We need a remote-controlled robot that washes rooftop solar panels with brushes and water, so that nobody has to walk on the glass. We'll sell it from our catalogue to cleaning contractors and small solar installers, about 200 a year. They repair things themselves, so a worn brush must change on site with ordinary hand tools. The panels are 1,134 mm wide, with 20 mm gaps and steps of up to 10 mm between them, on slopes up to 20°. A row should be clean after one pass, and the robot should reach at least 30 m/min. Whatever it drives on may press with 20 kPa on average where it touches the glass, no more.

Two people carry it up, so 50 kg is the limit. In the van it gets a space 1.6 m by 1.35 m and 420 mm high, with the hose off. It runs three hours on its own 24 V battery at an average of 300 W. Make it IP65, and expect 70 °C on a summer roof. Water comes from the customer's pump through a 14 mm hose with a G1/2 end, at up to 6 bar and 15 l/min. That hose can pull with 100 N from any side, and mustn't twist up as the robot turns. The robot has to stop by itself at the end of an array, driving forwards or backwards. If it still goes over, a safety rope catches it after 1 m; count on 2.1 kN at the robot.

We have a general machine and sheet metal shop with welding, bending and printing. Outside firms mould, cast, forge, extrude, coat, harden and make circuit boards for us, and we buy motors, bearings and fittings from the usual dealers.

# The design

**What the roof asks for**

I size everything at 50 kg, or 490 N. On 20° the slope pulls with 490 × sin 20° = 168 N. The hose adds 100 N, and the brushes may add their own drag. A person on the hose end bends whatever carries it. The rope's 2.1 kN is the largest single force, and it has to end in the body, not in thin sheet alone.

**Tracks on the glass**

Four soft tyres, each with a patch of 50 by 40 mm, would press with 490 N / 8,000 mm² = 61 kPa. That is three times the limit. Two rubber tracks, 80 mm wide and 350 mm long on the glass, touch with about half their area once the tread is grooved: 490 N / 29,000 mm² = 17 kPa. Four road wheels per track stand 115 to 120 mm apart, so a 20 mm gap across the way never lies under two of them. Both ends of the track rise to about 60 mm, which lets it climb a step.

**A brush across each end**

One brush would save a module of about 9 kg, but each spot would be scrubbed only once per pass. I put a 160 by 1,200 mm roller across each end, with the body between the tracks. Both modules have the same main pieces, half a turn apart, and the weight stays in the middle. A spray bar lies ahead of each brush in the forward direction.

A motor in line with each roller is the simplest drive. With its 140 mm and some 30 mm of coupling, the robot would grow to about 1,570 mm and nearly fill the van space. So the motor lies partly inside the beam, and a 15 mm toothed belt joins it to the roller under a cover that stands out 56 mm.

**Driving, turning and gripping**

The drive wheel has 24 teeth of 10 mm pitch, a pitch radius of 38.2 mm. At 150 rpm it gives 36 m/min. Each 200 W gearmotor is rated at 11.5 N m, so both pull with 2 × 11.5 / 0.0382 = 602 N. Slope, hose and two brushes at rated torque ask for 168 + 100 + 92 = 360 N. Turning on the spot, with friction of 0.8, adds 0.8 × 490 × 0.35 / 4 / 0.368 = 93 N per track. That makes 273 N against 301 N rated. Losses in belt and bearings may use up the rest, but for seconds the motors give twice their rated torque. Spring-applied brakes lock the tracks when power fails. Against slope and hose each needs 268 × 0.0382 / 2 / 20 = 0.26 N m, which its data sheet must still show.

The wheel turns in a 6005 bearing on its hub and a 6003 at the side plate, so the belt's pull goes into plates and not into the gearhead. The hub is hardened 420 stainless, because a lip seal runs on it. Idlers and road wheels are acetal. Their bearing seats have 0.2 mm of interference; a 35 mm seat loses about 35 × 0.0001 × 50 = 0.175 mm between 20 and 70 °C. Tolerances and creep can take the last 0.025 mm, so the rings need a second hold, such as a metal liner.

**Roller, beam and depth setting**

The roller turns at 300 rpm with 3.7 N m rated, which is 46 N at the bristle tips. Two 6002 bearings at the drive end carry the brush belt's pull. The bristle sleeve is pinned at that end only; a slot at the other end lets its plastic core grow 8 mm.

A 3 mm aluminium channel carries each module. Bonded closers make it a box for 250 mm from each arm outward, since an open channel twists easily. Each arm turns on an 8 mm shoulder screw and is clamped by an M8 screw 44 mm away. The slot allows 6° down, which presses the bristles in by 25 mm, and 12° up, which lifts them 53 mm. At the lower stop the drive cover still clears the glass by 18 mm. About 18 N m from the module's weight asks each clamp for 18 / 2 / 0.044 = 205 N of friction, and an M8 screw drawn up to 10 kN gives 1,000 N at a friction of 0.1.

**Keeping the hose overhead**

A hose from the rear wall would wrap round the robot at the first turn. Instead, a boom at 360 mm height turns endlessly on a hollow spindle in the middle. A hand's 100 N at its end makes about 70 N m. Over two acetal bushes 39 mm apart that is 1.8 kN each, or 11 MPa on the upper one. The 22 mm tube with its 5 mm wall sees 100 N × 630 mm / 953 mm³ = 66 MPa where it leaves its stainless sleeve. A channel under the hatch takes the moment on toward hinges and latches.

Seven fan nozzles on each bar pass 0.6 l/min each at 3 bar, so all 14 use 14 × 0.6 × √2 = 11.9 l/min at 6 bar. The blue tubes stay outside the body, so a leak doesn't reach the electrics.

**Battery, leads and edge sensors**

The 24 V, 40 Ah pack holds 960 Wh and lies low in the middle. Two dual drivers stand beside it. Brush motor and sensor leads leave through sealed sockets in the end walls, then run clipped along the beams. A stainless conduit takes each sensor lead across its brush. The stop button cuts the supply of the motors and of the brakes' coils, so the brakes close.

Two ultrasonic sensors on each hood look down about 410 mm beyond the outer road wheels. From 0.6 m/s, braking at 1 m/s² takes 0.6² / 2 = 0.18 m.

**Where the rope pulls**

A 20 by 25 mm aluminium post stands at a rear corner, with a block inside the tub that leads the force into two walls. Its ring is 79 mm above the upper screw. There the post sees 2,100 × 79 / (13.4 × 25² / 6), close to 120 MPa, about half of what 6061-T6 yields at. The eye bolt is rated for 300 kg in all directions.

**Making 200 a year**

Body, plates, beams and hoods are laser-cut 5052 sheet, folded and powder-coated, so holes and slots need no tooling. The brush end plates are 3 mm stainless, thick enough for M5 threads. Shafts, housings and wheels are turned, and bars are sawn and drilled in jigs. Drive covers and sensor housings have deep closed shapes with wells or ribs, so I mould them in ASA with draft. Motors, tracks, bristle sleeves, bearings, seals, battery, drivers and water fittings are bought.

**Building and repairing it**

The tub gets its cross members and rope corner first. Each track frame is built on the bench and screwed on, then its gearmotor goes in from inside the tub. With the idler slid 20 mm inward, the track slips over the wheels; side plates follow. Tray, battery and deck go in next, and the brush modules and boom last.

Two screws free a roller's idle stub, and the roller shifts sideways and drops out. For the battery, the boom is parked by a plunger and the front water tube pulled off before the hatch opens. That extra step is the price of keeping water outside.

**Against the brief**

- **Panel width:** met, 1,200 mm per brush. Each brush stands 20 mm to one side, so with the robot centred its short side reaches 13 mm past the panel's edge.
- **Speed:** met, 36 m/min.
- **Pressure:** met on flat glass, at 17 kPa on average. On a step less of the tracks touches, and below about 85 % of that area the average passes 20 kPa. It must be worked out there, and if it is too high, the road wheels need springs; peaks under the road wheels are to be tested.
- **Van space:** met. It is 1,434 mm wide with the boom parked across and the coupling still on, 1,209 mm long and 377 mm high.
- **Mass:** to be tested. The sum over all pieces comes near 50 kg, so there is no margin. The 7 kg battery therefore goes up separately, which leaves about 43 for two people but means opening the hatch on the roof. The buyer must still agree to that; otherwise the robot must get lighter.
- **Slope:** motor force is met. Grip is missed until a tread is found that holds: slope and hose alone need friction of 268 / 461 = 0.58 on wet glass, and the drag of both brushes can raise that to 360 / 461 = 0.78. Stopping downhill at 1 m/s² needs (268 + 50) / 461 = 0.69 with the brushes stopped, and a locked track slides too. The tread rubber must be chosen for 0.78 on wet glass; a softer one wears sooner. If none grips so well, the safety rope must be kept taut from above, and whether contractors can work that way is still to be asked.
- **Gaps, steps and one-pass cleaning:** gaps are met by the wheel spacing; steps and real dirt are to be tested.
- **Three hours:** 960 / 300 = 3.2 h with a new pack, to be tested. Below 94 % of its capacity it falls short, so the next pack must hold more. With all motors at rated load (32 A) it lasts little over an hour.
- **IP65:** to be tested.
- **70 °C:** missed with the present pack; the rest is to be tested. The largest acetal seats keep only about 0.03 mm of interference, and battery and electronics need a hot trial too. Common lithium-ion cells may only discharge up to about 60 °C, so the pack must have cells rated above 70 °C, which may cost weight and money. It must still fit the tray with more than 960 Wh.
- **Water:** flow met, at most 11.9 l/min at 6 bar; the boom's end has the G1/2 thread; tightness is to be tested.
- **Hose:** its 100 N is met in the boom's tube, at 66 of the 240 MPa that 6061-T6 bears, and the swivel turns endlessly. Not shown are the bushes' 11 MPa in hot acetal and the thread reliefs at the elbow, with 70,000 / 590 = 119 MPa before tightening. The hatch with its 300 N latches is to be tested, above all with the boom across. The coupling reaches 752 mm from the middle, less than the hood corners, so the hose can lie over a hood there. If it catches or hides the edge from a sensor, the boom must be longer.
- **Edge stop:** to be tested. The sensors guard both ends, but not the sides during a turn. The control board must therefore allow turns only on the spot, where the robot's middle stays on the glass, and on the move just small corrections of course; its software isn't in the model yet.
- **Rope:** met for post and eye; the tub's corner is to be tested.
- **Brush change:** met, two screws for the roller and one spring pin for its sleeve.
- **200 a year:** the processes suit it; not costed.

The model that follows doesn't have the tread, the heat-proof pack or the second hold for the rings in acetal yet. Next:

1. Find a heat-proof pack and try it hot.
2. Pull treads across wet glass.
3. Write the control software, try the edge stop, and pull the rope's corner with 2.1 kN.
4. Weigh the robot with and without its pack.
5. Work out swivel, acetal seats and the pressure on a step.

All five hold up its release.

The hatch also shades the antenna toward the rear at low angles, so radio range needs a trial; if it falls short, the antenna must stand higher. The hand transmitter is still to be chosen.

design.py (build123d, millimetres) builds the pieces and their assembly, and ends with product, the parts list, where each made piece names the folder of its shop programs. Its other words: bodies: what moves as one, the first standing still; joins: how the copies of a body hold; joints: a tree, each at 0 in the pose drawn; stops: copies that meet at the end of a range; loops: pins that close a linkage; couples: gears, screws, belts and cables; followers: pushed along until they touch; rolls: how it runs on the floor; cables: drawn only; order: each copy with the way it comes from, and how far; show: about six seconds of the product at work; along: threaded on before the wire is fixed; yearly: how many are made in a year; spec: the ratings, loads, sizes and flows of such a product; drives: what moves each axis; tools: tool points with their payload. Part 1 of 4:

FILE: design.py
"""Tracked rooftop solar panel washing robot with two roller brushes.

It travels toward -y. One track unit and one brush module are each used twice, half a turn apart.
Their pieces are drawn in the side frame: x forward, y up, z to the left. Left and right are as seen from the front.
"""
import math

from build123d import *


# ---------------------------------------------------------------- body
SHEET = 2  # sheet and bend radius of tub, deck, hatch and brackets
TUB_W, TUB_L, TUB_FLOOR, TUB_RIM = 224, 554, 45, 188.5
DECK_TOP, DECK_SKIRT, DECK_PLAY = 193, 18, 0.6  # the play takes both coats and the scatter of two welded boxes
DECK_W, DECK_L = TUB_W + 2 * (SHEET + DECK_PLAY), TUB_L + 2 * (SHEET + DECK_PLAY)
DECK_OPENING = (186, 404)  # the battery passes here, and the fuse lies under it
DECK_SCREW_Y, DECK_SCREW_Z = (-200, 0, 200), 182
HATCH_W, HATCH_L, HATCH_TOP, HATCH_SKIRT = 216, 430, 206, 9
GASKET_CORNERS = (1.5, 3)
DECK_GASKET, HATCH_GASKET = (TUB_W - 1, TUB_L - 1, 7, 4), (HATCH_W + 4, HATCH_L + 4, 8, 6)  # sizes, width and free thickness of foam that is squeezed by a third
RIB_W, RIB_DEEP, RIB_ENDS = 171, 24, (-115, 150)  # the channel that takes the boom's moment under the hatch
LATCH_Y, LATCH_Z, LATCH_HOLES = -125, 192, (8, 22)  # the lever's pivot, and the screws below it
LATCH_PIVOT, BAIL_PIVOT, LATCH_OPEN, BAIL_OPEN = (0, 0, 6.2), (-5, 0, 4.6), 120, 155
CATCH_HOLES, CATCH_T, CATCH_W, CATCH_LIP = (86, 97), 3, (15, 10.5), (12, 20)  # width at the root and in the bail; the lip's length and angle
HATCH_STOP = HATCH_TOP - SHEET - DECK_TOP  # a standoff under each catch meets the deck, and the latch pulls against it
HINGE_X, HINGE_T, HINGE_PIN, HINGE_HOLES = 70, 2, (221, 208), (10, 201, 235)  # holes: across, on the hatch, on the deck
SWITCH_AT, STOP_AT, ANTENNA_AT = (-38, -248), (43, -248), (-92, -232)
SOCKET_X, SOCKET_Z, VENT_Z, CHARGE_X = 65, 162, 85, -25
ROPE_POST, ROPE_POST_Z, ROPE_STEP, EYE_THREAD = (20, 25), (55, 205), (4, 172), 16  # the eye stands over the hoods and under the boom; the step clears the deck
CORNER_BLOCK, ROPE_SCREW_Z, CORNER_SCREW_Z = (20, 100), (65, 145), (80, 130)  # inside the tub, it leads the rope's pull into both walls
CORNER_AT = (SHEET + (CORNER_BLOCK[0] - TUB_W) / 2, (TUB_L - CORNER_BLOCK[0]) / 2 - SHEET)
SIDE_HANDLE_ROD, BRUSH_HANDLE_ROD = (10, 15, 6, 12), (8, 12, 5, 10)  # rod, bend radius, thread and its depth
HANDLE_FOOT = (6.4, 17, 3)  # a DIN 7349 washer spreads each leg's load over the wall
SIDE_HANDLE_SPAN, SIDE_HANDLE_Z, SIDE_HANDLE_FOOT, SIDE_HANDLE_RISE, SIDE_HANDLE_LEG = 124, 164, 17, 70, 10
BACKING = (150, 26, 5)  # spreads the load of a handle over the tub's wall
HATCH_OPEN, STAY_PIVOT, STAY_PIN, STAY_W, STAY_BUSH = 105, (140, 189), (40, SIDE_HANDLE_Z), 20, (8, 2.5)  # open, the hatch leans 15 degrees past centre
STAY_NOTCH = (2.5, -7)  # the open stay drops over its pin, and is lifted to shut the hatch
BRUSH_HANDLE_SPAN, BRUSH_HANDLE_HIGH, BRUSH_HANDLE_AT = 116, 44, 370
CROSS_Y, CROSS_W, CROSS_H, CROSS_PITCH, FLOOR_SCREW_X = 115, 25, 15, 13, 92
ROD_AT, ROD_D = (266, 163), 12
FRAME_THREAD, FRAME_SINK = 14, 11.2  # depth of the M5 threads in the bars; ISO 10642 countersink

# ---------------------------------------------------------------- equipment
TRAY_T, TRAY_W, TRAY_WELL, SHELF_END, SHELF_Z = 1.5, 160, 264, 227, 149
TRAY_Z, SHELF_TONGUE = TUB_FLOOR + SHEET, (56, 259)  # the tongue carries the radio, between the deck's two switches: its width and its end
BATTERY, POWER_PORT, CHARGE_PORT = (160, 250, 95), (50, -75, 18), (-59, 96, 14.5)  # the mouths of the pack's two sockets, over its top
POWER_PLUG, SWITCH_PLUG, CHARGE_PLUG = (36, 32, 16, 14), (20, 22, 10, 8), (16, 16, 9, 7)  # width, length and height of the grip, and length of the nose
STRAP_W, STRAP_T, STRAP_SCREW_Y, PAD_T, PAD_BEVEL, PAD_Y = 36, 3, 144, 6.5, 3, 100  # foam pads, squeezed by 1, hold the battery at its ends and from above
DRIVER_Z, DRIVER_HOLES = 95, (132, 56)
BOARD, BOARD_Y, BOARD_HOLES, BOARD_LIFT = (144, 68, 1.6), 192, (134, 58), 6.5
BOARD_PLUGS = {"front CAN": (-52, -22), "front sensors": (-35, -22), "radio": (-18, -22), "supply": (14, -22), "contactor": (28, -22), "stop": (40, -22), "left brake": (52, -22),
               "right brake": (-52, 22), "rear sensors": (35, 22), "rear CAN": (52, 22)}
FUSE_AT, CONTACTOR_AT, TERMINAL_AT, RADIO_AT, LOGIC_FUSE_AT, SWITCH_SOCKET_AT = (-69, -163), (22, -171), (64, -184), (11, -244), (42, -144), (-28, -217)
FUSE_EARS, CONTACTOR_EARS, TERMINAL_EARS, RADIO_EARS = [(15, -14), (15, 14)], [(-25, -9), (25, 9)], [(0, -20), (0, 20)], [(-22, 0), (22, 0)]
LOGIC_FUSE_EARS, SWITCH_SOCKET_EARS, SWITCH_SOCKET, TERMINAL_Z = [(-14, 0), (14, 0)], [(-15, 5), (15, 5)], (20, 20, 15), 9

# ---------------------------------------------------------------- track unit
INNER_FACE, INNER_T = 132, 4  # outer face of the inner plate
SIDE_FACE, SIDE_T, RAIL_T = 236, 5, 2  # inner face of the side plate
SPAN = SIDE_FACE - INNER_FACE
PLATE_LOW, PLATE_WAIST, PLATE_TOP = 22, 160, 183
DRIVE_AT, IDLER_AT, IDLER_TRAVEL = (213, 103), (-215.5, 103), 15
IDLER_SLOT = (-5, 20)  # in the inner plate: slid right in, the idler lets the track's ridge pass over all rims
ROAD_AT, ROAD_Z, ROAD_D = (175, 60, -60, -175), 38.5, 60  # 60 is the least plain roller for a T10 belt
TRACK_W, TRACK_TEETH, TRACK_TOOTH, TRACK_THICK, TRACK_CORD = 80, 116, 2.5, 6, 0.92  # T10 belt, 1160 long
TREAD_DEPTH, TREAD_GROOVE, TREAD_RIBS, TREAD_PADS = 4, 2.5, 10, 5  # the grooves part the rubber down to the belt's back, which stretches 3 % on a road wheel
RIDGE_W, RIDGE_H = 8, 6  # the guide ridge is notched at every tooth gap
WHEEL_TEETH, WHEEL_OD, WHEEL_W, WHEEL_GROOVE = 24, 74.55, 76, (10, 6.5)  # T10 pulley
IDLER_D = 69.5
WHEEL_IN, WHEEL_OUT = (SPAN - WHEEL_W) / 2, (SPAN + WHEEL_W) / 2
SPACER_L = WHEEL_IN + 1
PRESS, SLIP, ACETAL_PRESS, ACETAL_FLOAT = 0.02, 0.02, 0.2, 0.2  # bearing seats; in acetal they are still tight at 70 C, and have room to grow
CLIP_GROOVE = (14.3, 1.1)  # DIN 471 on a 15 mm shaft
BEARINGS = {"6001": (12, 17.1, 28, 8), "6002": (15, 20.4, 32, 9), "6003": (17, 22.8, 35, 10), "6005": (25, 32, 47, 12)}
GEARHEAD_PCD, GEARHEAD_PILOT, GEARHEAD_SHAFT, HOUSING_SPIGOT = 70, 50, 14, 56
GEARHEAD_FACE = TUB_W / 2 - SHEET - INNER_FACE
TRACK_KEY, TRACK_KEY_AT = (20, 5, 3, 2.3), -4.5  # DIN 6885: length, width, depth in the shaft and in the hub
WHEEL_KEY, WHEEL_KEY_AT = (20, 6, 3.5, 2.8), 28
HUB_END, HUB_BORE, HUB_KEYWAY, HUB_TO, HUB_THREAD = GEARHEAD_FACE + 6, 12, 5, 42, 14.5  # where the drive hub, its reamed bore and its keyway end
HUB_RUN_OUT = (19.6, 4)  # a groove behind the keyway frees the slotting tool and its chips
SEAL, SEAL_AT, HUB_SHOULDER, WHEEL_BORE, WHEEL_HOLLOW, WHEEL_WASHER = (30, 47, 7), 1, -5, 22, 30, (9, 28, 3)
WHEEL_FLOOR = HUB_TO + 1
BAR_AT, BAR_W, BAR_H, BAR_PITCH, JACK_IN, JACK_L = 146, 12, 35, 24, 6.5, 70  # tension bars
IDLER_SPACER_D = 22
RAIL_HOLES, RAIL_SLOT, RAIL_END_SLOT, RAIL_END_SLOT_AT = ((90, 37.5), (105, 41), (120, 37.5)), (64, 6), (32, 5), (145, 35)

# ---------------------------------------------------------------- brush module
PIVOT_D, PIVOT_BUSH = 8, 10
PIVOT_AT, CLAMP_R, CLAMP_ANGLE, MOUNT_SWING = (228, 158), 44, -30, (-6, 12)  # down, the brush stands 25 deep: 15 to 20 at work, and the rest for wear
CLAMP_AT = (PIVOT_AT[0] + CLAMP_R * math.cos(math.radians(CLAMP_ANGLE)), PIVOT_AT[1] + CLAMP_R * math.sin(math.radians(CLAMP_ANGLE)))
ARM_T, ARM_R, ARM_FACE, ARM_LOW, ARM_HIGH, ARM_SCREW = 4, 5, SIDE_FACE + SIDE_T, 109, 150, 261
ARM_SLOTS = ((294, 137), (308, 135), (322, 133))
MODULE_SHIFT = 20  # each module stands this far to the side, away from its drive cover
BEAM_AT, BEAM_LOW, BEAM_HIGH, BEAM_DEEP, BEAM_T, BEAM_R = 350, 95, 157, 36, 3, 4
DRIVE_END, IDLE_END, END_T, END_R = -632, 648, 3, 4  # inner faces of the end plates
BEAM_SLOT, BEAM_SLOT_AT, BEAM_ROWS = (112, 8), (160, 394, 528), (116, 136)
CLOSER_FROM, CLOSER_L, CLOSER_T, CLOSER_LIP = 235, 250, 1.5, 12  # from each arm outward the beam is closed to a box, so that it doesn't twist
IDLE_LIP, IDLE_LIP_SCREWS = (362, 450), ((367, 638), (379, 638))  # the idle plate's lip lies on the beam
SCREW_ROWS, END_SCREWS, END_FLANGE = (120, 140), (605, 620), (110, 150, 597)
CABLE_HOLES, GROMMET_HOLE = (-SOCKET_X - MODULE_SHIFT, SOCKET_X - MODULE_SHIFT), 16
BRUSH_AT, BRUSH_D, BRUSH_L, BRUSH_ROWS, BRUSH_TWIST, BRUSH_TUFT = (474, 80), 160, 1200, 60, 36, (0.9, 1.7)  # a row is so thick at root and tip
ROLLER_END, ROLLER_D, ROLLER_WALL, SLEEVE_D, ROLLER_PIN_AT, ROLLER_PIN = 614, 40, 2, 56, 606, 5
SLEEVE_SLOT = (5.2, 8)  # at the idle end: its width, and how far the core may grow along the pin
HOUSING_D, HOUSING_FLANGE, HOUSING_PILOT, HOUSING_PCD, HOUSING_BEARINGS = 59, 10, 37, 49, (617, 628)  # two bearings take the belt's pull
ROLLER_PLUG_L, DRIVE_PLUG_RIM, NOSE_D, NOSE_L, FORK = 20, 1.5, 20, 15.5, (5.3, 7.2)  # the drive stub's forked nose straddles the roller's pin
IDLE_PLUG_OUT, ROLLER_FLOAT = 18, 1.5  # with the idle stub drawn out, the roller shifts off the nose and drops
STUB_FLANGE, STUB_PILOT, STUB_OUT = 5, (30, 2.5), 6
BELT_PITCH, BELT_TEETH, BELT_W, PULLEY_TEETH, PULLEY_AT, PULLEY_BORE = 5, 66, 15, 24, 640, 12  # HTD 5M
BELT_CENTRES, BELT_ANGLE = (BELT_TEETH - PULLEY_TEETH) * BELT_PITCH / 2, 152
MOTOR_AT = (BRUSH_AT[0] + BELT_CENTRES * math.cos(math.radians(BELT_ANGLE)), BRUSH_AT[1] + BELT_CENTRES * math.sin(math.radians(BELT_ANGLE)))
MOTOR_PCD, MOTOR_PILOT, MOTOR_L, BRUSH_KEY, BRUSH_KEY_AT = 32, 18, 140, (20, 4, 2.5), 657
COVER_DEEP, COVER_WALL, COVER_EDGE, DRAFT = 53.5, 2.5, 6, 2
COVER_ROUND, COVER_ROOT = COVER_WALL / 2, COVER_WALL / 4  # inside radii: between its walls, and at fence and wells, where more would sink the face
COVER_GASKET, COVER_GAP = (6, 4), 2.5  # width and free thickness of the foam; the screws' bosses stop the rim this far from the plate
COVER_OUTLINE = [(326, 84, 10), (440, 44, 40), (512, 44, 34), (512, 114, 34), (400, 164, 40), (326, 166, 10)]
COVER_SCREWS = ((378, 88), (432, 66), (428, 105))  # the last one stands inside the belt's loop
COVER_VENTS, COVER_VENT = ((95, 24.5), (148, 6.5)), 3  # in its back: height, and distance from the rim
COVER_DRAINS, COVER_DRAIN = ((462, 6), (462, 42)), 5  # in its floor, at both sides for a sloping roof: place, and distance from the rim
FENCE, FENCE_T = [(363, 165), (363, 150), (355, 140), (355, 119), (364, 108), (352, 75)], 1.2  # the back of the belt's room: it follows the plate's edge and bulges round the motor's pulley
BELT_ROOM = [*COVER_OUTLINE[1:-1], *[(*corner, 3) for corner in FENCE]]
HOOD_T, HOOD_R, HOOD_END = 1.5, 3, 630.5
HOOD_LIP, HOOD_BACK, HOOD_RIDGE, HOOD_BROW, HOOD_HEM = (439, 183), (445, 207), (513, 207), (563, 168), (567, 132)
HOOD_SCREWS, INLET_SLOT, INLET_SLOT_AT = ((457, 186), (508, 177)), (30, 16), 41
BRACKET_IN, BRACKET_TOP, BRACKET_SLOPE, BRACKET_RUN, WELD_GAP = 598, 188, 10, 95, 0.2
SENSOR_AT, SENSOR_SCREW_X, SENSOR_SCREW_Y, SENSOR_EAR, SENSOR_CABLE_Y = 308, 34, (8, 24), 2.5, 10
SENSOR_BOOT, SENSOR_LEAD, MOTOR_LEAD, TUBE_CLIP_BORE, TUBE_EYE = 4, 3.2, 8, 10.5, 7.5
CONDUIT, CONDUIT_LOW, CONDUIT_KNEES, CONDUIT_GROMMET = (6, 0.6, 12), 140, (402, 473, 516), 10  # a stiff tube takes each sensor lead over the brush: tube, wall and bend radius
STUD_FLANGE, STUD_L, CLIP_BAND, CLIP_LEGS, CLIP_REACH = (5.5, 1), 16, 1.2, 2.6, 8  # P-clips on weld studs, which leave no mark outside; the reach is from the stud to the lead's skin
BEAM_STUDS, BEAM_STUD_Y, HOOD_STUD_X = (-226, -50, 92, 226), 120, 494  # between the slots of the web, and under the roof
SENSOR_APRON = (22, 40)  # half width at its foot, and length: it stands between the spray and the sensor
SENSOR_CASE, SENSOR_WALL = (30, 0.5, 36, 38), 2  # half width, lower and upper edge, depth
SPRAY_D, SPRAY_WALL, NOZZLES, NOZZLE_PITCH, NOZZLE_THREAD, NOZZLE_CORE = 16, 5, 7, 191, 6, 7.5
PLUG_HEAD, PLUG_L, PLUG_HOLE = 3, 18, (10, 16)
TEE, TEE_BORE = (22, 28, 36), 16.3  # a block round the middle of each bar takes the inlet
FRONT_BAR_AT, FRONT_BAR_LEAN, REAR_BAR_AT, INLET_L = (549, 153), 5, (338, 98), 48  # the front jets pass the bristles and stay behind the sensors' beams
FRONT_BAR_ENDS, REAR_BAR_ENDS = (SHEET - HOOD_END, HOOD_END - SHEET), (DRIVE_END, IDLE_END)

# ---------------------------------------------------------------- water swivel
PEDESTAL_W, PEDESTAL_TOP, PEDESTAL_T, PEDESTAL_R, PEDESTAL_FOOT, PEDESTAL_DEEP, PEDESTAL_HOLES = 72, 272, 6, 8, 62, (52, 46), (104, 30)
G12, G14, G18 = (20.96, 1.814, 19.5), (13.16, 1.337, 11.8), (9.73, 0.907, 8.8)  # ISO 228 threads: diameter, pitch, tap drill
CAP_THREAD, STEM_THREAD, STEM_L, PEDESTAL_HOLE = (27, 1.5, 25.5), (24, 1.5, 22.5), 20, 24.5
STEM_SEAT, STEM_NOSE, STEM_RING = 21, 32, (17.9, 2.65, -28.5)  # the stem's nose seals in the manifold; its O-ring's groove: root, width and height
SWIVEL_HEX, SWIVEL_H, SWIVEL_SEAT, SWIVEL_BORE, SWIVEL_BORE_END, CAP_DEEP, CAP_TOP = 32, 34, 7, 15, -10, 11, 56  # heights over the pedestal
SWIVEL_WEB, STEM_RELIEF = 5, (21.6, 3)  # the web between relief and circlip pocket bears 40 kN; the manifold is drawn up with 80 N m, which is 17 kN
LOWER_BUSH, UPPER_BUSH, SWIVEL_FLOAT = (15, 25, 12), (20, 22, 8), 0.2  # 100 N at the coupling puts 1.8 kN on each, 11 MPa
UPPER_BUSH_FREE = (20.12, 22.06)  # pressed in, its bore closes to 20.06, on a journal of 19.96
SWIVEL_SHOULDER = SWIVEL_SEAT + LOWER_BUSH[2]
SPINDLE_HEX, SPINDLE_HEAD, SPINDLE_STUD, SPINDLE_RING, WATER_WAY = 30, (56.5, 62.5), 17, (11.1, 3.15, -3.5), 8
ELBOW_SEAL = (21.54, 24.07, 28.58, 2.49)  # G1/2 bonded seal: lip, ring inside and outside, thickness
PARK_Z, PARK_ANGLE, PARK_PIN, PARK_THREAD, PARK_FROM, PARK_HOLES = 41, 60, 5, (10, 1, 17), 12, (4, 5.1, 3.2)  # an index plunger parks the boom
MANIFOLD_HEX, MANIFOLD_L, MANIFOLD_PORT, MANIFOLD_TURN, MANIFOLD_WAY = 30, 52, 37, 150, 12
BOOM_Z, BOOM_ANGLE, BOOM_D, BOOM_WALL, BOOM_L, BOOM_THREAD = 360, 149, 22, 5, 642, 16
G12_RELIEF = (18.4, 4)
ELBOW_OUT, ELBOW_THREAD = 28, 16
ROOT_HEX, ROOT_COLLAR, ROOT_STUD, ROOT_D, ROOT_FLOOR = 28, 12, 15, 26, 6  # a stainless sleeve carries the boom; lengths from the elbow's face
BOOM_NOSE, BOOM_JOURNAL = (18, 6), 24  # the nose seats on the sleeve's floor; the journal takes the bending, 66 MPa at 100 N
BOOM_RELIEF = BOOM_NOSE[1] + BOOM_THREAD + G12_RELIEF[1] / 2
BOOM_SOCKET = BOOM_RELIEF + G12_RELIEF[1] / 2 + BOOM_JOURNAL
ELBOW_DOWN = BOOM_Z - PEDESTAL_TOP - SPINDLE_HEAD[1] - ELBOW_SEAL[3]  # the elbow seats on its seal, with 60 N m and thread locker
PARKED = 180 - BOOM_ANGLE  # the boom lies along the hinge while the hatch opens

PITCH = {3: 0.5, 4: 0.7, 5: 0.8, 6: 1, 8: 1.25}
CLEAR = {3: 3.4, 4: 4.5, 5: 5.5, 6: 6.6, 8: 9}
CLINCH = {3: (4.2, 6.3, 1.5), 4: (5.4, 7.9, 2), 5: (6.4, 8.7, 2), 6: (8.7, 11, 4)}  # hole, body, height
UP, DOWN = (Align.CENTER, Align.CENTER, Align.MIN), (Align.CENTER, Align.CENTER, Align.MAX)
SIGNS = (-1, 1)


# ================================================================ sketches that several pieces use
def outline(corners):
    """A closed outline through (x, y) or (x, y, corner radius)."""
    points, ends = [Vector(c[:2]) for c in corners], []
    for k, (corner, p) in enumerate(zip(corners, points)):
        before, after = (p - points[k - 1]).normalized(), (points[(k + 1) % len(points)] - p).normalized()
        back = corner[2] * math.tan(math.radians(before.get_angle(after)) / 2) if len(corner) > 2 else 0
        ends.append((p - before * back, p + after * back, before, back))
    with BuildSketch() as sketch:
        with BuildLine():
            for k, (start, end, way, back) in enumerate(ends):
                Line(ends[k - 1][1], start)
                if back:
                    TangentArc(start, end, tangent=way)
        make_face()
    return sketch.sketch


def folded(corners, t, r):
    """The section of bent sheet: the metal lies to the left of the line through the corners."""
    points = [Vector(c) for c in corners]
    ways = [(b - a).normalized() for a, b in zip(points, points[1:])]
    lefts = [Vector(-w.Y, w.X) for w in ways]
    near, far = [corners[0]], [tuple(points[0] + lefts[0] * t)[:2]]
    for k in range(1, len(ways)):
        outside = ways[k - 1].cross(ways[k]).Z > 0
        across = points[k] + (lefts[k - 1] + lefts[k]) * (t / (1 + lefts[k - 1].dot(lefts[k])))
        near.append((*corners[k], r + t * outside))
        far.append((across.X, across.Y, r + t * (not outside)))
    return outline([*near, corners[-1], tuple(points[-1] + lefts[-1] * t)[:2], *far[::-1]])


def inset_corners(corners, by):
    """The corners (x, y, radius) of an anticlockwise outline, moved inward."""
    points, moved = [Vector(c[:2]) for c in corners], []
    for k, (corner, p) in enumerate(zip(corners, points)):
        before, after = (p - points[k - 1]).normalized(), (points[(k + 1) % len(points)] - p).normalized()
        q = p + Vector(-before.Y - after.Y, before.X + after.X) * (by / (1 + before.dot(after)))
        moved.append((round(q.X, 2), round(q.Y, 2), max(corner[2] - math.copysign(by, before.cross(after).Z), GASKET_CORNERS[0])))
    return moved


def half_section(corners):
    """A turned piece's half section about z, through (diameter, z) or (diameter, z, chamfer)."""
    points, line = [Vector(c[0] / 2, c[1]) for c in corners], []
    for k, (corner, p) in enumerate(zip(corners, points)):
        line += [p + (q - p).normalized() * corner[2] for q in (points[k - 1], points[(k + 1) % len(points)])] if len(corner) > 2 else [p]
    with BuildSketch(Plane.XZ) as sketch:
        with BuildLine():
            Polyline(*line, close=True)
        make_face()
    return sketch.sketch


def groove(d, root, wide, at):
    """The corners of a groove, going up."""
    return [(d, at - wide / 2), (root, at - wide / 2), (root, at + wide / 2), (d, at + wide / 2)]


def tapped(d, depth):
    """The room of a blind tapped hole from z = 0 down: thread, three pitches of core hole, and the drill's point."""
    core, floor = round(d - PITCH[d], 1), -depth - 3 * PITCH[d]
    with BuildPart() as hole:
        revolve(half_section([(0, 0), (d, 0), (d, -depth), (core, -depth), (core, floor), (0, floor - 0.3 * core)]), Axis.Z)
    return hole.part


def facing(at, way):
    """A place whose z points along way."""
    return Plane(origin=at, z_dir=way).location


def folded_box(w, length, h):
    """An open box folded from one blank, with a relief at each corner; its base's outside lies on z = 0, and h < 0 turns it over."""
    # The corners and their reliefs are welded shut; the beads are left out
    way, zone = int(math.copysign(1, h)), 2 * SHEET + 1
    with BuildPart() as box:
        for plane, across, along in ((Plane.XZ, w, length), (Plane.YZ, length, w)):
            u = [(-across / 2, h), (-across / 2, 0), (across / 2, 0), (across / 2, h)][::way]
            extrude(plane * folded(u, SHEET, SHEET), amount=along / 2 - zone, both=True)
        with Locations(*[(s * (w - SHEET) / 2, 0, (h + way * zone) / 2) for s in SIGNS]):
            Box(SHEET, length, abs(h) - zone)
        with Locations(*[(0, s * (length - SHEET) / 2, (h + way * zone) / 2) for s in SIGNS]):
            Box(w - 2 * SHEET - 0.4, SHEET, abs(h) - zone)
    return box.part


def bolt_circle(centre, pcd, count=4, start=45):
    return [(centre[0] + pcd / 2 * math.cos(math.radians(start + 360 * k / count)), centre[1] + pcd / 2 * math.sin(math.radians(start + 360 * k / count))) for k in range(count)]


def mirrored(half):
    """A whole outline from its forward half."""
    return half + [(-c[0], *c[1:]) for c in half[::-1]]


FLOOR_SCREWS = [(s * FLOOR_SCREW_X, t * CROSS_Y) for s in SIGNS for t in SIGNS]
ROD_HOLES = [(s * ROD_AT[0], ROD_AT[1]) for s in SIGNS]
ROAD_HOLES = [(f, ROAD_Z) for f in ROAD_AT]
BAR_HOLES = [(s * BAR_AT, DRIVE_AT[1] + t * BAR_PITCH / 2) for s in SIGNS for t in SIGNS]
CROSS_HOLES = [(s * CROSS_Y + t * CROSS_PITCH / 2, TUB_FLOOR - CROSS_H / 2) for s in SIGNS for t in SIGNS]
HATCH_HINGE_HOLES, DECK_HINGE_HOLES = ([(s * HINGE_X + t * HINGE_HOLES[0], y) for s in SIGNS for t in SIGNS] for y in HINGE_HOLES[1:])
PEDESTAL_SCREWS = [(s * PEDESTAL_HOLES[0] / 2, t * PEDESTAL_HOLES[1] / 2) for s in SIGNS for t in SIGNS]
BOARD_SCREWS = [(s * BOARD_HOLES[0] / 2, t * BOARD_HOLES[1] / 2) for s in SIGNS for t in SIGNS]
DRIVER_SCREWS = [(s * DRIVER_HOLES[0] / 2, t * DRIVER_HOLES[1] / 2) for s in SIGNS for t in SIGNS]
SHELF_UNITS = ((FUSE_AT, FUSE_EARS), (CONTACTOR_AT, CONTACTOR_EARS), (TERMINAL_AT, TERMINAL_EARS), (RADIO_AT, RADIO_EARS), (LOGIC_FUSE_AT, LOGIC_FUSE_EARS), (SWITCH_SOCKET_AT, SWITCH_SOCKET_EARS))
SHELF_SCREWS = [(at[0] + x, at[1] + y) for at, ears in SHELF_UNITS for x, y in ears]
HOUSING_SCREWS, MOTOR_SCREWS = bolt_circle(BRUSH_AT, HOUSING_PCD, 2, 90), bolt_circle(MOTOR_AT, MOTOR_PCD)
NOZZLE_AT = [(k - (NOZZLES - 1) / 2) * NOZZLE_PITCH for k in range(NOZZLES)]
SIDE_NOZZLES = [w for w in NOZZLE_AT if w]
HOOD_FACE = Plane(origin=(*HOOD_HEM, 0), x_dir=(0, 0, -1), z_dir=(HOOD_BROW[1] - HOOD_HEM[1], HOOD_HEM[0] - HOOD_BROW[0], 0))  # the hood's front
SENSOR_SCREWS = [(s * SENSOR_SCREW_X, y) for s in SIGNS for y in SENSOR_SCREW_Y]


# ================================================================ body
def make_tub():
    with BuildPart() as tub:
        with Locations((0, 0, TUB_FLOOR)):
            add(folded_box(TUB_W, TUB_L, TUB_RIM - TUB_FLOOR))
        with BuildSketch(Plane.XY.offset(TUB_FLOOR)):
            with Locations(*FLOOR_SCREWS):
                Circle(CLEAR[5] / 2)
        extrude(amount=SHEET, mode=Mode.SUBTRACT)
        for s in SIGNS:
            with BuildSketch(Plane((s * TUB_W / 2, 0, 0), x_dir=(0, s, 0), z_dir=(s, 0, 0))):  # a side wall
                with Locations(DRIVE_AT):
                    Circle(GEARHEAD_PILOT / 2 + 0.2)
                with Locations(*bolt_circle(DRIVE_AT, GEARHEAD_PCD), *ROD_HOLES, *[STAY_PIN] * (s > 0)):
                    Circle(CLEAR[5] / 2)
                with Locations(*[(t * SIDE_HANDLE_SPAN / 2, SIDE_HANDLE_Z) for t in SIGNS], *[(-CORNER_AT[1], z) for z in CORNER_SCREW_Z if s < 0]):
                    Circle(CLEAR[6] / 2)
                with Locations(*[(y, DECK_SCREW_Z) for y in DECK_SCREW_Y]):
                    Circle(CLINCH[4][0] / 2)
                with Locations(*[(s * LATCH_Y, LATCH_Z - down) for down in LATCH_HOLES]):
                    Circle(CLINCH[3][0] / 2)
            extrude(amount=-SHEET, mode=Mode.SUBTRACT)
            with BuildSketch(Plane((0, s * TUB_L / 2, 0), x_dir=(-s, 0, 0), z_dir=(0, s, 0))):  # an end wall
                with Locations((SOCKET_X, SOCKET_Z)):
                    Circle(20.3 / 2)  # motor socket
                with Locations((-SOCKET_X, SOCKET_Z)):
                    Circle(16.3 / 2)  # sensor socket
                if s < 0:
                    with Locations((0, VENT_Z)):
                        Circle(12.3 / 2)  # vent
                else:
                    with Locations((-CHARGE_X, SOCKET_Z)):
                        Circle(20.3 / 2)  # charging socket
                    with Locations(*[(-CORNER_AT[0], z) for z in ROPE_SCREW_Z]):
                        Circle(CLEAR[6] / 2)
            extrude(amount=-SHEET, mode=Mode.SUBTRACT)
    return tub.part


def make_deck():
    with BuildPart() as deck:
        add(folded_box(DECK_W, DECK_L, -DECK_SKIRT))
        for s in SIGNS:
            wall = Plane((s * DECK_W / 2, 0, -DECK_TOP), x_dir=(0, s, 0), z_dir=(s, 0, 0))
            with BuildSketch(wall):  # a tongue carries the latch
                with Locations((s * LATCH_Y, DECK_TOP - DECK_SKIRT - 3)):
                    RectangleRounded(22, 18, 4)
            extrude(amount=-SHEET)
            with BuildSketch(wall):
                with Locations(*[(y, DECK_SCREW_Z) for y in DECK_SCREW_Y]):
                    Circle(CLEAR[4] / 2)
                with Locations(*[(s * LATCH_Y, LATCH_Z - down) for down in LATCH_HOLES]):
                    Circle(CLEAR[3] / 2)
            extrude(amount=-SHEET, mode=Mode.SUBTRACT)
        with BuildSketch():
            RectangleRounded(*DECK_OPENING, 10)
            for at, d in ((SWITCH_AT, 22.3), (STOP_AT, 19.3), (ANTENNA_AT, 8.3)):  # standard panel holes
                with Locations(at):
                    Circle(d / 2)
            with Locations(*DECK_HINGE_HOLES):
                Circle(CLINCH[4][0] / 2)
        extrude(amount=-SHEET, mode=Mode.SUBTRACT)
    return deck.part


def make_hatch():
    with BuildPart() as hatch:
        add(folded_box(HATCH_W, HATCH_L, -HATCH_SKIRT))
        with BuildSketch():
            with Locations(*PEDESTAL_SCREWS):
                Circle(CLEAR[5] / 2)
            with Locations(*HATCH_HINGE_HOLES):
                Circle(CLINCH[4][0] / 2)
            for x, d in zip(CATCH_HOLES, (CLINCH[3][0], CLEAR[3])):
                with Locations(*[(s * x, LATCH_Y) for s in SIGNS]):
                    Circle(d / 2)
        extrude(amount=-SHEET, mode=Mode.SUBTRACT)
    return hatch.part


def make_hatch_rib():
    half, (front, rear) = RIB_W / 2, RIB_ENDS
    with BuildPart() as rib:
        extrude(Plane.XZ.offset(-rear) * folded([(half, -RIB_DEEP), (half, 0), (-half, 0), (-half, -RIB_DEEP)], SHEET, SHEET), amount=rear - front, dir=(0, -1, 0))
        fillet(rib.edges().filter_by(Axis.X).group_by(Axis.Z)[0], 4)
        with BuildSketch():
            with Locations(*PEDESTAL_SCREWS):
                Circle(CLINCH[5][0] / 2)
        extrude(amount=-SHEET, mode=Mode.SUBTRACT)
        with Locations(facing((half, STAY_PIVOT[0], STAY_PIVOT[1] - HATCH_TOP + SHEET), (1, 0, 0))):
            Hole(CLINCH[5][0] / 2, SHEET)
    return rib.part


def make_hatch_stay():
    """It hangs on the hatch at its origin; the end of its slot meets the pin on the tub when the hatch is open."""
    raised = Vector(HINGE_PIN) + (Vector(STAY_PIVOT) - Vector(HINGE_PIN)).rotate(Axis.Z, -HATCH_OPEN)
    near, far, slot = math.dist(STAY_PIVOT, STAY_PIN) - 5, (raised - Vector(STAY_PIN)).length, STAY_BUSH[0] + 0.3
    (lead, drop), r, edge = STAY_NOTCH, slot / 2, STAY_W / 2
    with BuildPart() as stay:
        with BuildSketch():
            add(outline([(-edge, edge, 9), (-edge, -edge, 9), (far - 3 * edge, -edge, 10), (far - edge, drop - edge, 10), (far + lead + edge, drop - edge, 9), (far + lead + edge, edge, 9)]))
            with Locations(((near + far) / 2, 0)):
                SlotCenterToCenter(far - near, slot, mode=Mode.SUBTRACT)
            add(outline([(far - r, 0), (far - r, drop - r, r - 0.1), (far + lead + r, drop - r, r - 0.1), (far + r, 0)]), mode=Mode.SUBTRACT)
            Circle(r, mode=Mode.SUBTRACT)
        extrude(amount=SHEET)
    return stay.part


def make_backing_bar():
    with BuildPart() as bar:
        with BuildSketch():
            RectangleRounded(*BACKING[:2], 5)
            with GridLocations(SIDE_HANDLE_SPAN, 0, 2, 1):
                Circle(CLEAR[6] / 2, mode=Mode.SUBTRACT)
            with Locations((STAY_PIN[0], 0)):
                Circle(CLEAR[5] / 2, mode=Mode.SUBTRACT)
        extrude(amount=BACKING[2])
    return bar.part


def make_rope_post():
    """y = 0 lies on the tub's rear wall."""
    (wide, deep), (low, high), (step, step_z) = ROPE_POST, ROPE_POST_Z, ROPE_STEP
    with BuildPart() as post:
        with Locations((0, deep / 2, low)):
            Box(wide, deep, high - low, align=UP)
        with Locations((0, step / 2, step_z)):
            Box(wide, step, high - step_z, align=UP, mode=Mode.SUBTRACT)
        with Locations(*[facing((0, deep, z), (0, 1, 0)) for z in ROPE_SCREW_Z]):
            Hole(CLEAR[6] / 2)
        with Locations((0, (deep + step) / 2, high)):
            add(tapped(8, EYE_THREAD + 2), mode=Mode.SUBTRACT)
    return post.part


def make_corner_block():
    side, high = CORNER_BLOCK
    with BuildPart() as block:
        with Locations((0, 0, ROPE_POST_Z[0])):
            Box(side, side, high, align=UP)
        with Locations(*[facing((0, 0, z), (0, 1, 0)) for z in ROPE_SCREW_Z], *[facing((0, 0, z), (1, 0, 0)) for z in CORNER_SCREW_Z]):
            Hole(6 / 2)
    return block.part


def make_gasket(w, length, wide, thick):
    with BuildPart() as gasket:
        with BuildSketch():
            RectangleRounded(w, length, GASKET_CORNERS[0])
            RectangleRounded(w - 2 * wide, length - 2 * wide, GASKET_CORNERS[1], mode=Mode.SUBTRACT)
        extrude(amount=thick)
    return gasket.part


def make_deck_gasket():
    return make_gasket(*DECK_GASKET)


def make_hatch_gasket():
    return make_gasket(*HATCH_GASKET)


def make_catch():
    """The latch's bail lies at the foot of the lip, which is low enough for the open latch to pass."""
    (length, angle), (root, neck), knee = CATCH_LIP, (w / 2 for w in CATCH_W), DECK_W / 2 + 6.5
    tip = (knee + length * math.cos(math.radians(angle)), length * math.sin(math.radians(angle)))
    with BuildPart() as catch:
        extrude(Plane.XZ * folded([(CATCH_HOLES[0] - 6, 0), (knee, 0), tip], CATCH_T, CATCH_T), amount=root, both=True)
        plan = [(CATCH_HOLES[0] - 6, root, 3), (HATCH_W / 2, root), (DECK_W / 2 + 1, neck), (tip[0] + 1, neck)]
        extrude(outline([(x, s * y, *r) for s in SIGNS for x, y, *r in plan[::-s]]), amount=length, both=True, mode=Mode.INTERSECT)
        with Locations(*[(x, 0, CATCH_T) for x in CATCH_HOLES]):
            Hole(CLEAR[3] / 2)
    return catch.part


def make_cross_member():
    half = INNER_FACE - INNER_T
    with BuildPart() as member:
        Box(2 * half, CROSS_W, CROSS_H)
        with Locations(*[facing((s * half, t * CROSS_PITCH / 2, 0), (s, 0, 0)) for s in SIGNS for t in SIGNS]):
            add(tapped(5, FRAME_THREAD), mode=Mode.SUBTRACT)
        with GridLocations(2 * FLOOR_SCREW_X, 0, 2, 1):
            Hole(5 / 2)
    return member.part


def make_tie_rod():
    length = SIDE_FACE - TUB_W / 2
    with BuildPart() as rod:
        revolve(half_section([(0, 0), (ROD_D, 0, 0.5), (ROD_D, length, 0.5), (0, length)]), Axis.Z)
        with Locations(facing((0, 0, 0), (0, 0, -1)), (0, 0, length)):
            add(tapped(5, 13), mode=Mode.SUBTRACT)
    return rod.part


def make_handle(corners, rod, bend, thread, depth):
    first = (Vector(corners[1]) - Vector(corners[0])).normalized()
    with BuildPart() as handle:
        with BuildLine():
            path = FilletPolyline(*corners, radius=bend)
        with BuildSketch(Plane(origin=corners[0], z_dir=first)):
            Circle(rod / 2)
        sweep(path=path)
        with Locations(*[facing(end, -first) for end in (corners[0], corners[-1])]):
            add(tapped(thread, depth), mode=Mode.SUBTRACT)
    return handle.part


def side_handle_corners():
    """It leaves the wall along x and is cranked up, clear of the track."""
    rise, bend = math.radians(SIDE_HANDLE_RISE), SIDE_HANDLE_ROD[1]
    knee = SIDE_HANDLE_FOOT + bend * math.tan(rise / 2)
    leg = bend * math.tan(rise / 2) + SIDE_HANDLE_LEG + bend
    half = [(0, 0), (knee, 0), (knee + leg * math.cos(rise), leg * math.sin(rise))]
    return [(x, s * SIDE_HANDLE_SPAN / 2, z) for s in SIGNS for x, z in half[::-s]]


def brush_handle_corners():
    return [(s * BRUSH_HANDLE_SPAN / 2, 0, z) for s in SIGNS for z in (0, BRUSH_HANDLE_HIGH)[::-s]]


def make_side_handle():
    return make_handle(side_handle_corners(), *SIDE_HANDLE_ROD)


def make_brush_handle():
    return make_handle(brush_handle_corners(), *BRUSH_HANDLE_ROD)


def make_equipment_tray():
    """A well for the battery, with a driver on each upright and a shelf over each track motor."""
    high, lip, notch = SHELF_Z - TRAY_Z - TRAY_T, TRAY_W / 2 + 2 * TRAY_T + 0.5, 101
    with BuildPart() as tray:
        wall = TRAY_WELL / 2
        extrude(Plane.YZ * folded([(-SHELF_END, high), (-wall, high), (-wall, 0), (wall, 0), (wall, high), (SHELF_END, high)], TRAY_T, TRAY_T), amount=TRAY_W / 2 - 1, both=True)
        extrude(Plane.XZ * folded([(-lip, 14), (-lip, 0), (lip, 0), (lip, 14)], TRAY_T, TRAY_T), amount=notch - 3, both=True)
        with BuildSketch():  # ears for the floor screws
            with GridLocations(0, 2 * CROSS_Y, 1, 2):
                RectangleRounded(2 * FLOOR_SCREW_X + 20, 22, 4)
            with Locations(*FLOOR_SCREWS):
                Circle(CLEAR[5] / 2, mode=Mode.SUBTRACT)
        extrude(amount=TRAY_T)
        with BuildSketch(Plane.XY.offset(high)):
            with Locations((RADIO_AT[0], -SHELF_TONGUE[1])):
                RectangleRounded(SHELF_TONGUE[0], SHELF_TONGUE[1] - SHELF_END + 8, 4, align=(Align.CENTER, Align.MIN))
        extrude(amount=TRAY_T)
        with BuildSketch():  # the battery stands on the rim of this window
            RectangleRounded(TRAY_W - 36, 2 * notch, 10)
        extrude(amount=TRAY_T, mode=Mode.SUBTRACT)
        with BuildSketch(Plane.XY.offset(high)):
            with Locations(*SHELF_SCREWS, *[(x, BOARD_Y + y) for x, y in BOARD_SCREWS]):
                Circle(CLINCH[3][0] / 2)
            with GridLocations(0, 2 * STRAP_SCREW_Y, 1, 2):
                Circle(CLINCH[5][0] / 2)
        extrude(amount=TRAY_T, mode=Mode.SUBTRACT)
        with BuildSketch(Plane.XZ):
            with Locations(*[(x, DRIVER_Z - TRAY_Z + z) for x, z in DRIVER_SCREWS]):
                Circle(CLINCH[4][0] / 2)
        extrude(amount=wall, both=True, mode=Mode.SUBTRACT)
    return tray.part


def make_battery_strap():
    with BuildPart() as strap:
        with BuildSketch():
            RectangleRounded(STRAP_W, 2 * STRAP_SCREW_Y + 20, 6)
            with GridLocations(0, 2 * STRAP_SCREW_Y, 1, 2):
                Circle(CLEAR[5] / 2, mode=Mode.SUBTRACT)
        extrude(amount=STRAP_T)
    return strap.part


def make_control_board():
    with BuildPart() as board:
        with BuildSketch():
            Rectangle(*BOARD[:2])
            with Locations(*BOARD_SCREWS):
                Circle(3.2 / 2, mode=Mode.SUBTRACT)
        extrude(amount=BOARD[2])
    return board.part


# ================================================================ track unit
def make_inner_plate():
    with BuildPart() as plate:
        with BuildSketch():
            add(outline(mirrored([(196, PLATE_LOW, 10), (256, 68, 10), (256, 146, 16)])))
            with Locations(DRIVE_AT):
                Circle(HOUSING_SPIGOT / 2 + 0.15, mode=Mode.SUBTRACT)
            with Locations((IDLER_AT[0] + sum(IDLER_SLOT) / 2, IDLER_AT[1])):
                SlotCenterToCenter(IDLER_SLOT[1] - IDLER_SLOT[0], CLEAR[8], mode=Mode.SUBTRACT)
            with Locations(*bolt_circle(DRIVE_AT, GEARHEAD_PCD), *BAR_HOLES, *CROSS_HOLES):
                Circle(CLEAR[5] / 2, mode=Mode.SUBTRACT)
            with Locations(*ROAD_HOLES):
                Circle(CLEAR[6] / 2, mode=Mode.SUBTRACT)
            with Locations((-72, 94), (72, 94)):  # windows save weight and let the water out
                RectangleRounded(124, 68, 14, mode=Mode.SUBTRACT)
        extrude(amount=INNER_T)
    return plate.part


def rail_openings():
    with BuildSketch() as openings:
        with Locations(*ROAD_HOLES):
            Circle(CLEAR[6] / 2)
        with Locations(*mirrored(list(RAIL_HOLES))):
            Circle(5.5 / 2)
        with Locations((0, ROAD_Z + 1.5)):
            SlotOverall(*RAIL_SLOT)
        with Locations(*mirrored([RAIL_END_SLOT_AT])):
            SlotOverall(*RAIL_END_SLOT)
    return openings.sketch


def make_side_plate():
    with BuildPart() as plate:
        with BuildSketch():
            add(outline(mirrored([(182, PLATE_LOW, 4), (198, 45, 10), (277, 103, 12), (281, PLATE_TOP, 12), (186, PLATE_TOP, 14), (140, PLATE_WAIST, 14)])))
            add(rail_openings(), mode=Mode.SUBTRACT)
            with Locations(DRIVE_AT, CLAMP_AT, (-CLAMP_AT[0], CLAMP_AT[1])):
                Circle(CLEAR[8] / 2, mode=Mode.SUBTRACT)
            with Locations(IDLER_AT):
                SlotCenterToCenter(IDLER_TRAVEL, CLEAR[8], mode=Mode.SUBTRACT)
            with Locations(*[(s * f, h) for s in SIGNS for f, h in (PIVOT_AT, (195, 166))]):  # reamed pivots, and spare holes
                Circle(PIVOT_D / 2, mode=Mode.SUBTRACT)
        extrude(amount=SIDE_T)
        with Locations(*[(f, h, SIDE_T) for f, h in ROD_HOLES + BAR_HOLES]):
            CounterSinkHole(CLEAR[5] / 2, FRAME_SINK / 2, counter_sink_angle=90)
    return plate.part


def make_wheel_rail():
    with BuildPart() as rail:
        with BuildSketch():
            add(outline(mirrored([(181, PLATE_LOW, 3), (192, 39, 3), (192, 52, 3)])))
            add(rail_openings(), mode=Mode.SUBTRACT)
        extrude(amount=RAIL_T)
    return rail.part


def make_tension_bar():
    with BuildPart() as bar:
        Box(BAR_W, BAR_H, SPAN, align=UP)
        with Locations(*[facing((0, t * BAR_PITCH / 2, z), (0, 0, s)) for s, z in zip(SIGNS, (0, SPAN)) for t in SIGNS]):
            add(tapped(5, FRAME_THREAD), mode=Mode.SUBTRACT)
        with Locations(*[facing((0, 0, z), (1, 0, 0)) for z in (JACK_IN, SPAN - JACK_IN)]):
            Hole(6 / 2)
    return bar.part


def make_drive_housing():
    """Between tub and inner plate: the gearhead's pilot, a 6005 bearing and the lip seal."""
    back, seat = GEARHEAD_FACE + SHEET, BEARINGS["6005"][2] - PRESS
    with BuildPart() as housing:
        revolve(half_section([(GEARHEAD_PILOT + 0.05, back, 0.5), (82, back, 0.5), (82, -INNER_T, 0.5), (HOUSING_SPIGOT, -INNER_T), (HOUSING_SPIGOT, 8.5, 1), (seat, 8.5, 0.8),
                              (seat, SEAL_AT), (40, SEAL_AT), (40, HUB_SHOULDER), (seat, HUB_SHOULDER), (seat, back + 3, 0.5), (GEARHEAD_PILOT + 0.05, back + 3)]), Axis.Z)
        with Locations(*bolt_circle((0, 0), GEARHEAD_PCD)):
            Hole(CLEAR[5] / 2)
    return housing.part


def wheel_teeth():
    """The corners of T10 toothed bar."""
    r, corners = WHEEL_OD / 2, []
    for k in range(WHEEL_TEETH):
        for radius, across in ((r, -3.2), (r - 2.7, -2.1), (r - 2.7, 2.1), (r, 3.2)):
            a = 2 * math.pi * k / WHEEL_TEETH + math.asin(across / radius)
            corners.append((radius * math.cos(a), radius * math.sin(a)))
    return corners


def guide_groove(outside, root):
    return [(outside, (SPAN - WHEEL_GROOVE[0]) / 2), (root, (SPAN - WHEEL_GROOVE[0]) / 2), (root, (SPAN + WHEEL_GROOVE[0]) / 2), (outside, (SPAN + WHEEL_GROOVE[0]) / 2)]

def make_drive_hub(stock=0):
    """It is closed toward the water. The seal's track is induction-hardened, and plunge-ground with the journal."""
    journal, track, seat, drill = BEARINGS["6005"][0] + PRESS / 2 + stock, SEAL[0] + stock, WHEEL_BORE - SLIP, GEARHEAD_SHAFT - 0.5
    run_out = groove(GEARHEAD_SHAFT, *HUB_RUN_OUT, HUB_KEYWAY + HUB_RUN_OUT[1] / 2)
    with BuildPart() as hub:
        revolve(half_section([(GEARHEAD_SHAFT, HUB_END, 0.5), (journal, HUB_END, 0.8 + stock / 2), (journal, HUB_SHOULDER), (track, HUB_SHOULDER, 1 + stock / 2), (track, WHEEL_IN, 0.3 + stock / 2), (seat, WHEEL_IN), (seat, HUB_TO, 0.8),
                              (0, HUB_TO), (0, HUB_BORE + 2 + 0.3 * drill), (drill, HUB_BORE + 2), (drill, HUB_BORE), (GEARHEAD_SHAFT, HUB_BORE), *run_out[::-1]]), Axis.Z)
        with Locations((0, 0, HUB_END)):  # DIN 6885 keyways
            Box(GEARHEAD_SHAFT / 2 + TRACK_KEY[3], TRACK_KEY[1], HUB_KEYWAY - HUB_END, align=(Align.MIN, Align.CENTER, Align.MIN), mode=Mode.SUBTRACT)
        with BuildSketch(Plane((WHEEL_BORE / 2 - WHEEL_KEY[2], 0, WHEEL_KEY_AT), x_dir=(0, 0, 1), z_dir=(1, 0, 0))):
            SlotOverall(*WHEEL_KEY[:2])
        extrude(amount=WHEEL_KEY[1], mode=Mode.SUBTRACT)
        with Locations((0, 0, HUB_TO)):
            add(tapped(8, HUB_THREAD), mode=Mode.SUBTRACT)
    return hub.part


def make_drive_wheel():
    """It slides onto its hub, and one screw draws it against the shoulder; the key for that screw passes through the stub axle."""
    seat, root = BEARINGS["6003"], WHEEL_OD - 2 * WHEEL_GROOVE[1]
    with BuildPart() as wheel:
        with BuildSketch(Plane.XY.offset(WHEEL_IN)):
            Polygon(*wheel_teeth(), align=None)
        extrude(amount=WHEEL_W)
        revolve(half_section([(WHEEL_BORE, WHEEL_IN, 0.5), (80, WHEEL_IN), *guide_groove(80, root), (80, WHEEL_OUT), (seat[2] - PRESS, WHEEL_OUT, 0.5), (seat[2] - PRESS, WHEEL_OUT - seat[3]),
                              (WHEEL_HOLLOW, WHEEL_OUT - seat[3]), (WHEEL_HOLLOW, WHEEL_FLOOR), (WHEEL_BORE, WHEEL_FLOOR)]), Axis.Z, mode=Mode.INTERSECT)
        with Locations((0, 0, WHEEL_IN)):  # DIN 6885 keyway
            Box(WHEEL_BORE / 2 + WHEEL_KEY[3], WHEEL_KEY[1], WHEEL_FLOOR - WHEEL_IN, align=(Align.MIN, Align.CENTER, Align.MIN), mode=Mode.SUBTRACT)
    return wheel.part


def make_stub_axle():
    bore, _, _, wide = BEARINGS["6003"]
    with BuildPart() as axle:
        revolve(half_section([(8, WHEEL_OUT - wide), (bore + PRESS / 2, WHEEL_OUT - wide, 0.8), (bore + PRESS / 2, WHEEL_OUT), (IDLER_SPACER_D, WHEEL_OUT, 0.3), (IDLER_SPACER_D, SPAN, 0.5), (8, SPAN)]), Axis.Z)
    return axle.part


def make_plain_wheel(d, bearing):
    """An acetal drum that runs on the belt's tooth tips, with a groove for its ridge."""
    seat, deep = BEARINGS[bearing][2] - ACETAL_PRESS, BEARINGS[bearing][3] + SPACER_L - WHEEL_IN + ACETAL_FLOAT
    bore, root = BEARINGS[bearing][2] - 5, d - 2 * (WHEEL_GROOVE[1] - TRACK_TOOTH)
    with BuildPart() as wheel:
        revolve(half_section([(seat, WHEEL_IN, 0.5), (d, WHEEL_IN, 1), *guide_groove(d, root), (d, WHEEL_OUT, 1), (seat, WHEEL_OUT, 0.5),
                              (seat, WHEEL_OUT - deep), (bore, WHEEL_OUT - deep), (bore, WHEEL_IN + deep), (seat, WHEEL_IN + deep)]), Axis.Z)
    return wheel.part


def make_idler():
    return make_plain_wheel(IDLER_D, "6003")


def make_road_wheel():
    return make_plain_wheel(ROAD_D, "6001")


def make_axle(bearing, collar, screw):
    """A collar in the middle parts the two bearings; the spacers slide on the ends."""
    d, seat = BEARINGS[bearing][0] + PRESS / 2, SPACER_L + BEARINGS[bearing][3]
    with BuildPart() as axle:
        revolve(half_section([(0, 0), (d, 0, 0.6), (d, seat), (collar, seat, 0.3), (collar, SPAN - seat, 0.3), (d, SPAN - seat), (d, SPAN, 0.6), (0, SPAN)]), Axis.Z)
        with Locations(facing((0, 0, 0), (0, 0, -1)), (0, 0, SPAN)):
            add(tapped(screw, 15), mode=Mode.SUBTRACT)
    return axle.part


def make_idler_axle():
    return make_axle("6003", 20, 8)


def make_road_axle():
    return make_axle("6001", 14, 6)


def make_spacer(bore, d, length):
    with BuildPart() as spacer:
        revolve(half_section([(bore, 0, 0.3), (d, 0, 0.3), (d, length, 0.3), (bore, length, 0.3)]), Axis.Z)
    return spacer.part


def make_idler_spacer():
    return make_spacer(17.1, IDLER_SPACER_D, SPACER_L)


def make_road_spacer():
    return make_spacer(12.1, 16, SPACER_L)


def belt_path(circles):
    """The pitch line clockwise round circles (x, y, r), from where it leaves the first: its length, and the point s along and h outside it."""
    legs = []
    for a, b in zip(circles, circles[1:] + circles[:1]):
        far = math.dist(a[:2], b[:2])
        legs.append((a, b, math.atan2(b[1] - a[1], b[0] - a[0]) + math.acos((a[2] - b[2]) / far), math.sqrt(far ** 2 - (a[2] - b[2]) ** 2)))
    wraps = [(leg[2] - after[2]) % (2 * math.pi) for leg, after in zip(legs, legs[1:] + legs[:1])]
    length = sum(leg[3] + leg[1][2] * wrap for leg, wrap in zip(legs, wraps))

    def point(s, h):
        s %= length
        for (a, b, normal, straight), wrap in zip(legs, wraps):
            if s < straight:
                return a[0] + (a[2] + h) * math.cos(normal) + s * math.sin(normal), a[1] + (a[2] + h) * math.sin(normal) - s * math.cos(normal)
            if s - straight <= b[2] * wrap + 1e-9:
                turn = normal - (s - straight) / b[2]
                return b[0] + (b[2] + h) * math.cos(turn), b[1] + (b[2] + h) * math.sin(turn)
            s -= straight + b[2] * wrap

    return length, point


def band(circles, out):
    """The face inside a line that runs out beyond the pitch line."""
    normals = [math.atan2(b[1] - a[1], b[0] - a[0]) + math.acos((a[2] - b[2]) / math.dist(a[:2], b[:2])) for a, b in zip(circles, circles[1:] + circles[:1])]
    on = lambda c, a: (c[0] + (c[2] + out) * math.cos(a), c[1] + (c[2] + out) * math.sin(a))
    with BuildSketch() as sketch:
        with BuildLine():
            for k, circle in enumerate(circles):
                Line(on(circles[k - 1], normals[k - 1]), on(circle, normals[k - 1]))
                ThreePointArc(on(circle, normals[k - 1]), on(circle, normals[k] + (normals[k - 1] - normals[k]) % (2 * math.pi) / 2), on(circle, normals[k]))
        make_face()
    return sketch.sketch


def make_track():
    """T10 belt with a guide lug on each tooth and a studded rubber face, in five pads. It bends where a tread groove lies over a tooth gap."""
    road = ROAD_D / 2 + TRACK_TOOTH + TRACK_CORD
    circles = [(*DRIVE_AT, WHEEL_OD / 2 + TRACK_CORD), (ROAD_AT[0], ROAD_Z, road), (ROAD_AT[-1], ROAD_Z, road), (*IDLER_AT, IDLER_D / 2 + TRACK_TOOTH + TRACK_CORD)]
    length, point = belt_path(circles[-1:] + circles[:-1])
    pitch, top, land, face = length / TRACK_TEETH, DRIVE_AT[0] - IDLER_AT[0], -TRACK_CORD, TRACK_THICK - TRACK_CORD
    teeth, lugs = ([point(top + k * pitch + s, h) for k in range(TRACK_TEETH) for s, h in ((-2.65, land), (-tip, land - high), (tip, land - high), (2.65, land))] for tip, high in ((1.75, TRACK_TOOTH), (2.2, RIDGE_H)))
    pad_ends = [n * TRACK_TEETH // TREAD_PADS for n in range(TREAD_PADS)]
    gaps = [(top + (k + 0.5) * pitch, TREAD_GROOVE / 2 * (2.6 if k in pad_ends else 1)) for k in range(TRACK_TEETH)]
    tread = [point(s + side * half, h) for s, half in gaps for side, h in ((-1, face), (-1, face - TREAD_DEPTH), (1, face - TREAD_DEPTH), (1, face))]
    rib = TRACK_W / TREAD_RIBS
    with BuildSketch() as skin:
        add(band(circles, face + 1))
        add(band(circles, face - TREAD_DEPTH + 0.5), mode=Mode.SUBTRACT)
    with BuildSketch() as ridge:
        add(band(circles, land + 1))
        Polygon(*lugs[::-1], align=None, mode=Mode.SUBTRACT)
    with BuildPart() as track:
        with BuildSketch():
            Polygon(*tread[::-1], align=None)
            Polygon(*teeth[::-1], align=None, mode=Mode.SUBTRACT)
        extrude(amount=TRACK_W)
        extrude(Pos(0, 0, (TRACK_W - RIDGE_W) / 2) * ridge.sketch, amount=RIDGE_W, dir=(0, 0, 1))
        extrude([Pos(0, 0, k * rib - TREAD_GROOVE / 2) * skin.face() for k in range(1, TREAD_RIBS)], amount=TREAD_GROOVE, dir=(0, 0, 1), clean=False, mode=Mode.SUBTRACT)
    return track.part


# ================================================================ brush module
def across(height):
    """A level plane of the side frame: its x is forward, its y to the right."""
    return Plane((0, height, 0), x_dir=(1, 0, 0), z_dir=(0, 1, 0))


def make_arm(side):
    """side 1 is the left one; z = 0 is the face that lies on the side plate."""
    root, tip = BEAM_AT - ARM_T - ARM_R, ARM_SCREW + 12 - ARM_FACE
    with BuildPart() as arm:
        with BuildSketch():
            add(outline([(189, 138, 8), (272, ARM_LOW - 2, 30), (root - 6, ARM_LOW), (root, ARM_LOW), (root, ARM_HIGH), (root - 6, ARM_HIGH), (276, 174, 30), (208, 180, 14)]))
            with Locations(PIVOT_AT):
                Circle(PIVOT_BUSH / 2, mode=Mode.SUBTRACT)
            SlotArc(Edge.make_circle(CLAMP_R, Plane(origin=PIVOT_AT), CLAMP_ANGLE - MOUNT_SWING[1], CLAMP_ANGLE - MOUNT_SWING[0]), 8.2, mode=Mode.SUBTRACT)
            with Locations(*ARM_SLOTS):
                SlotOverall(28, 6, rotation=70, mode=Mode.SUBTRACT)
        extrude(amount=ARM_T)
        extrude(across(ARM_LOW) * folded([(BEAM_AT, -tip), (BEAM_AT, 0), (root - 3, 0)], ARM_T, ARM_R), amount=ARM_HIGH - ARM_LOW, dir=(0, 1, 0))
        with Locations(*[facing((BEAM_AT, h, ARM_SCREW - ARM_FACE), (1, 0, 0)) for h in SCREW_ROWS]):
            Hole(CLEAR[6] / 2, ARM_T)
        if side < 0:
            mirror(about=Plane.XY, mode=Mode.REPLACE)
    return arm.part


def make_left_arm():
    return make_arm(1)


def make_right_arm():
    return make_arm(-1)
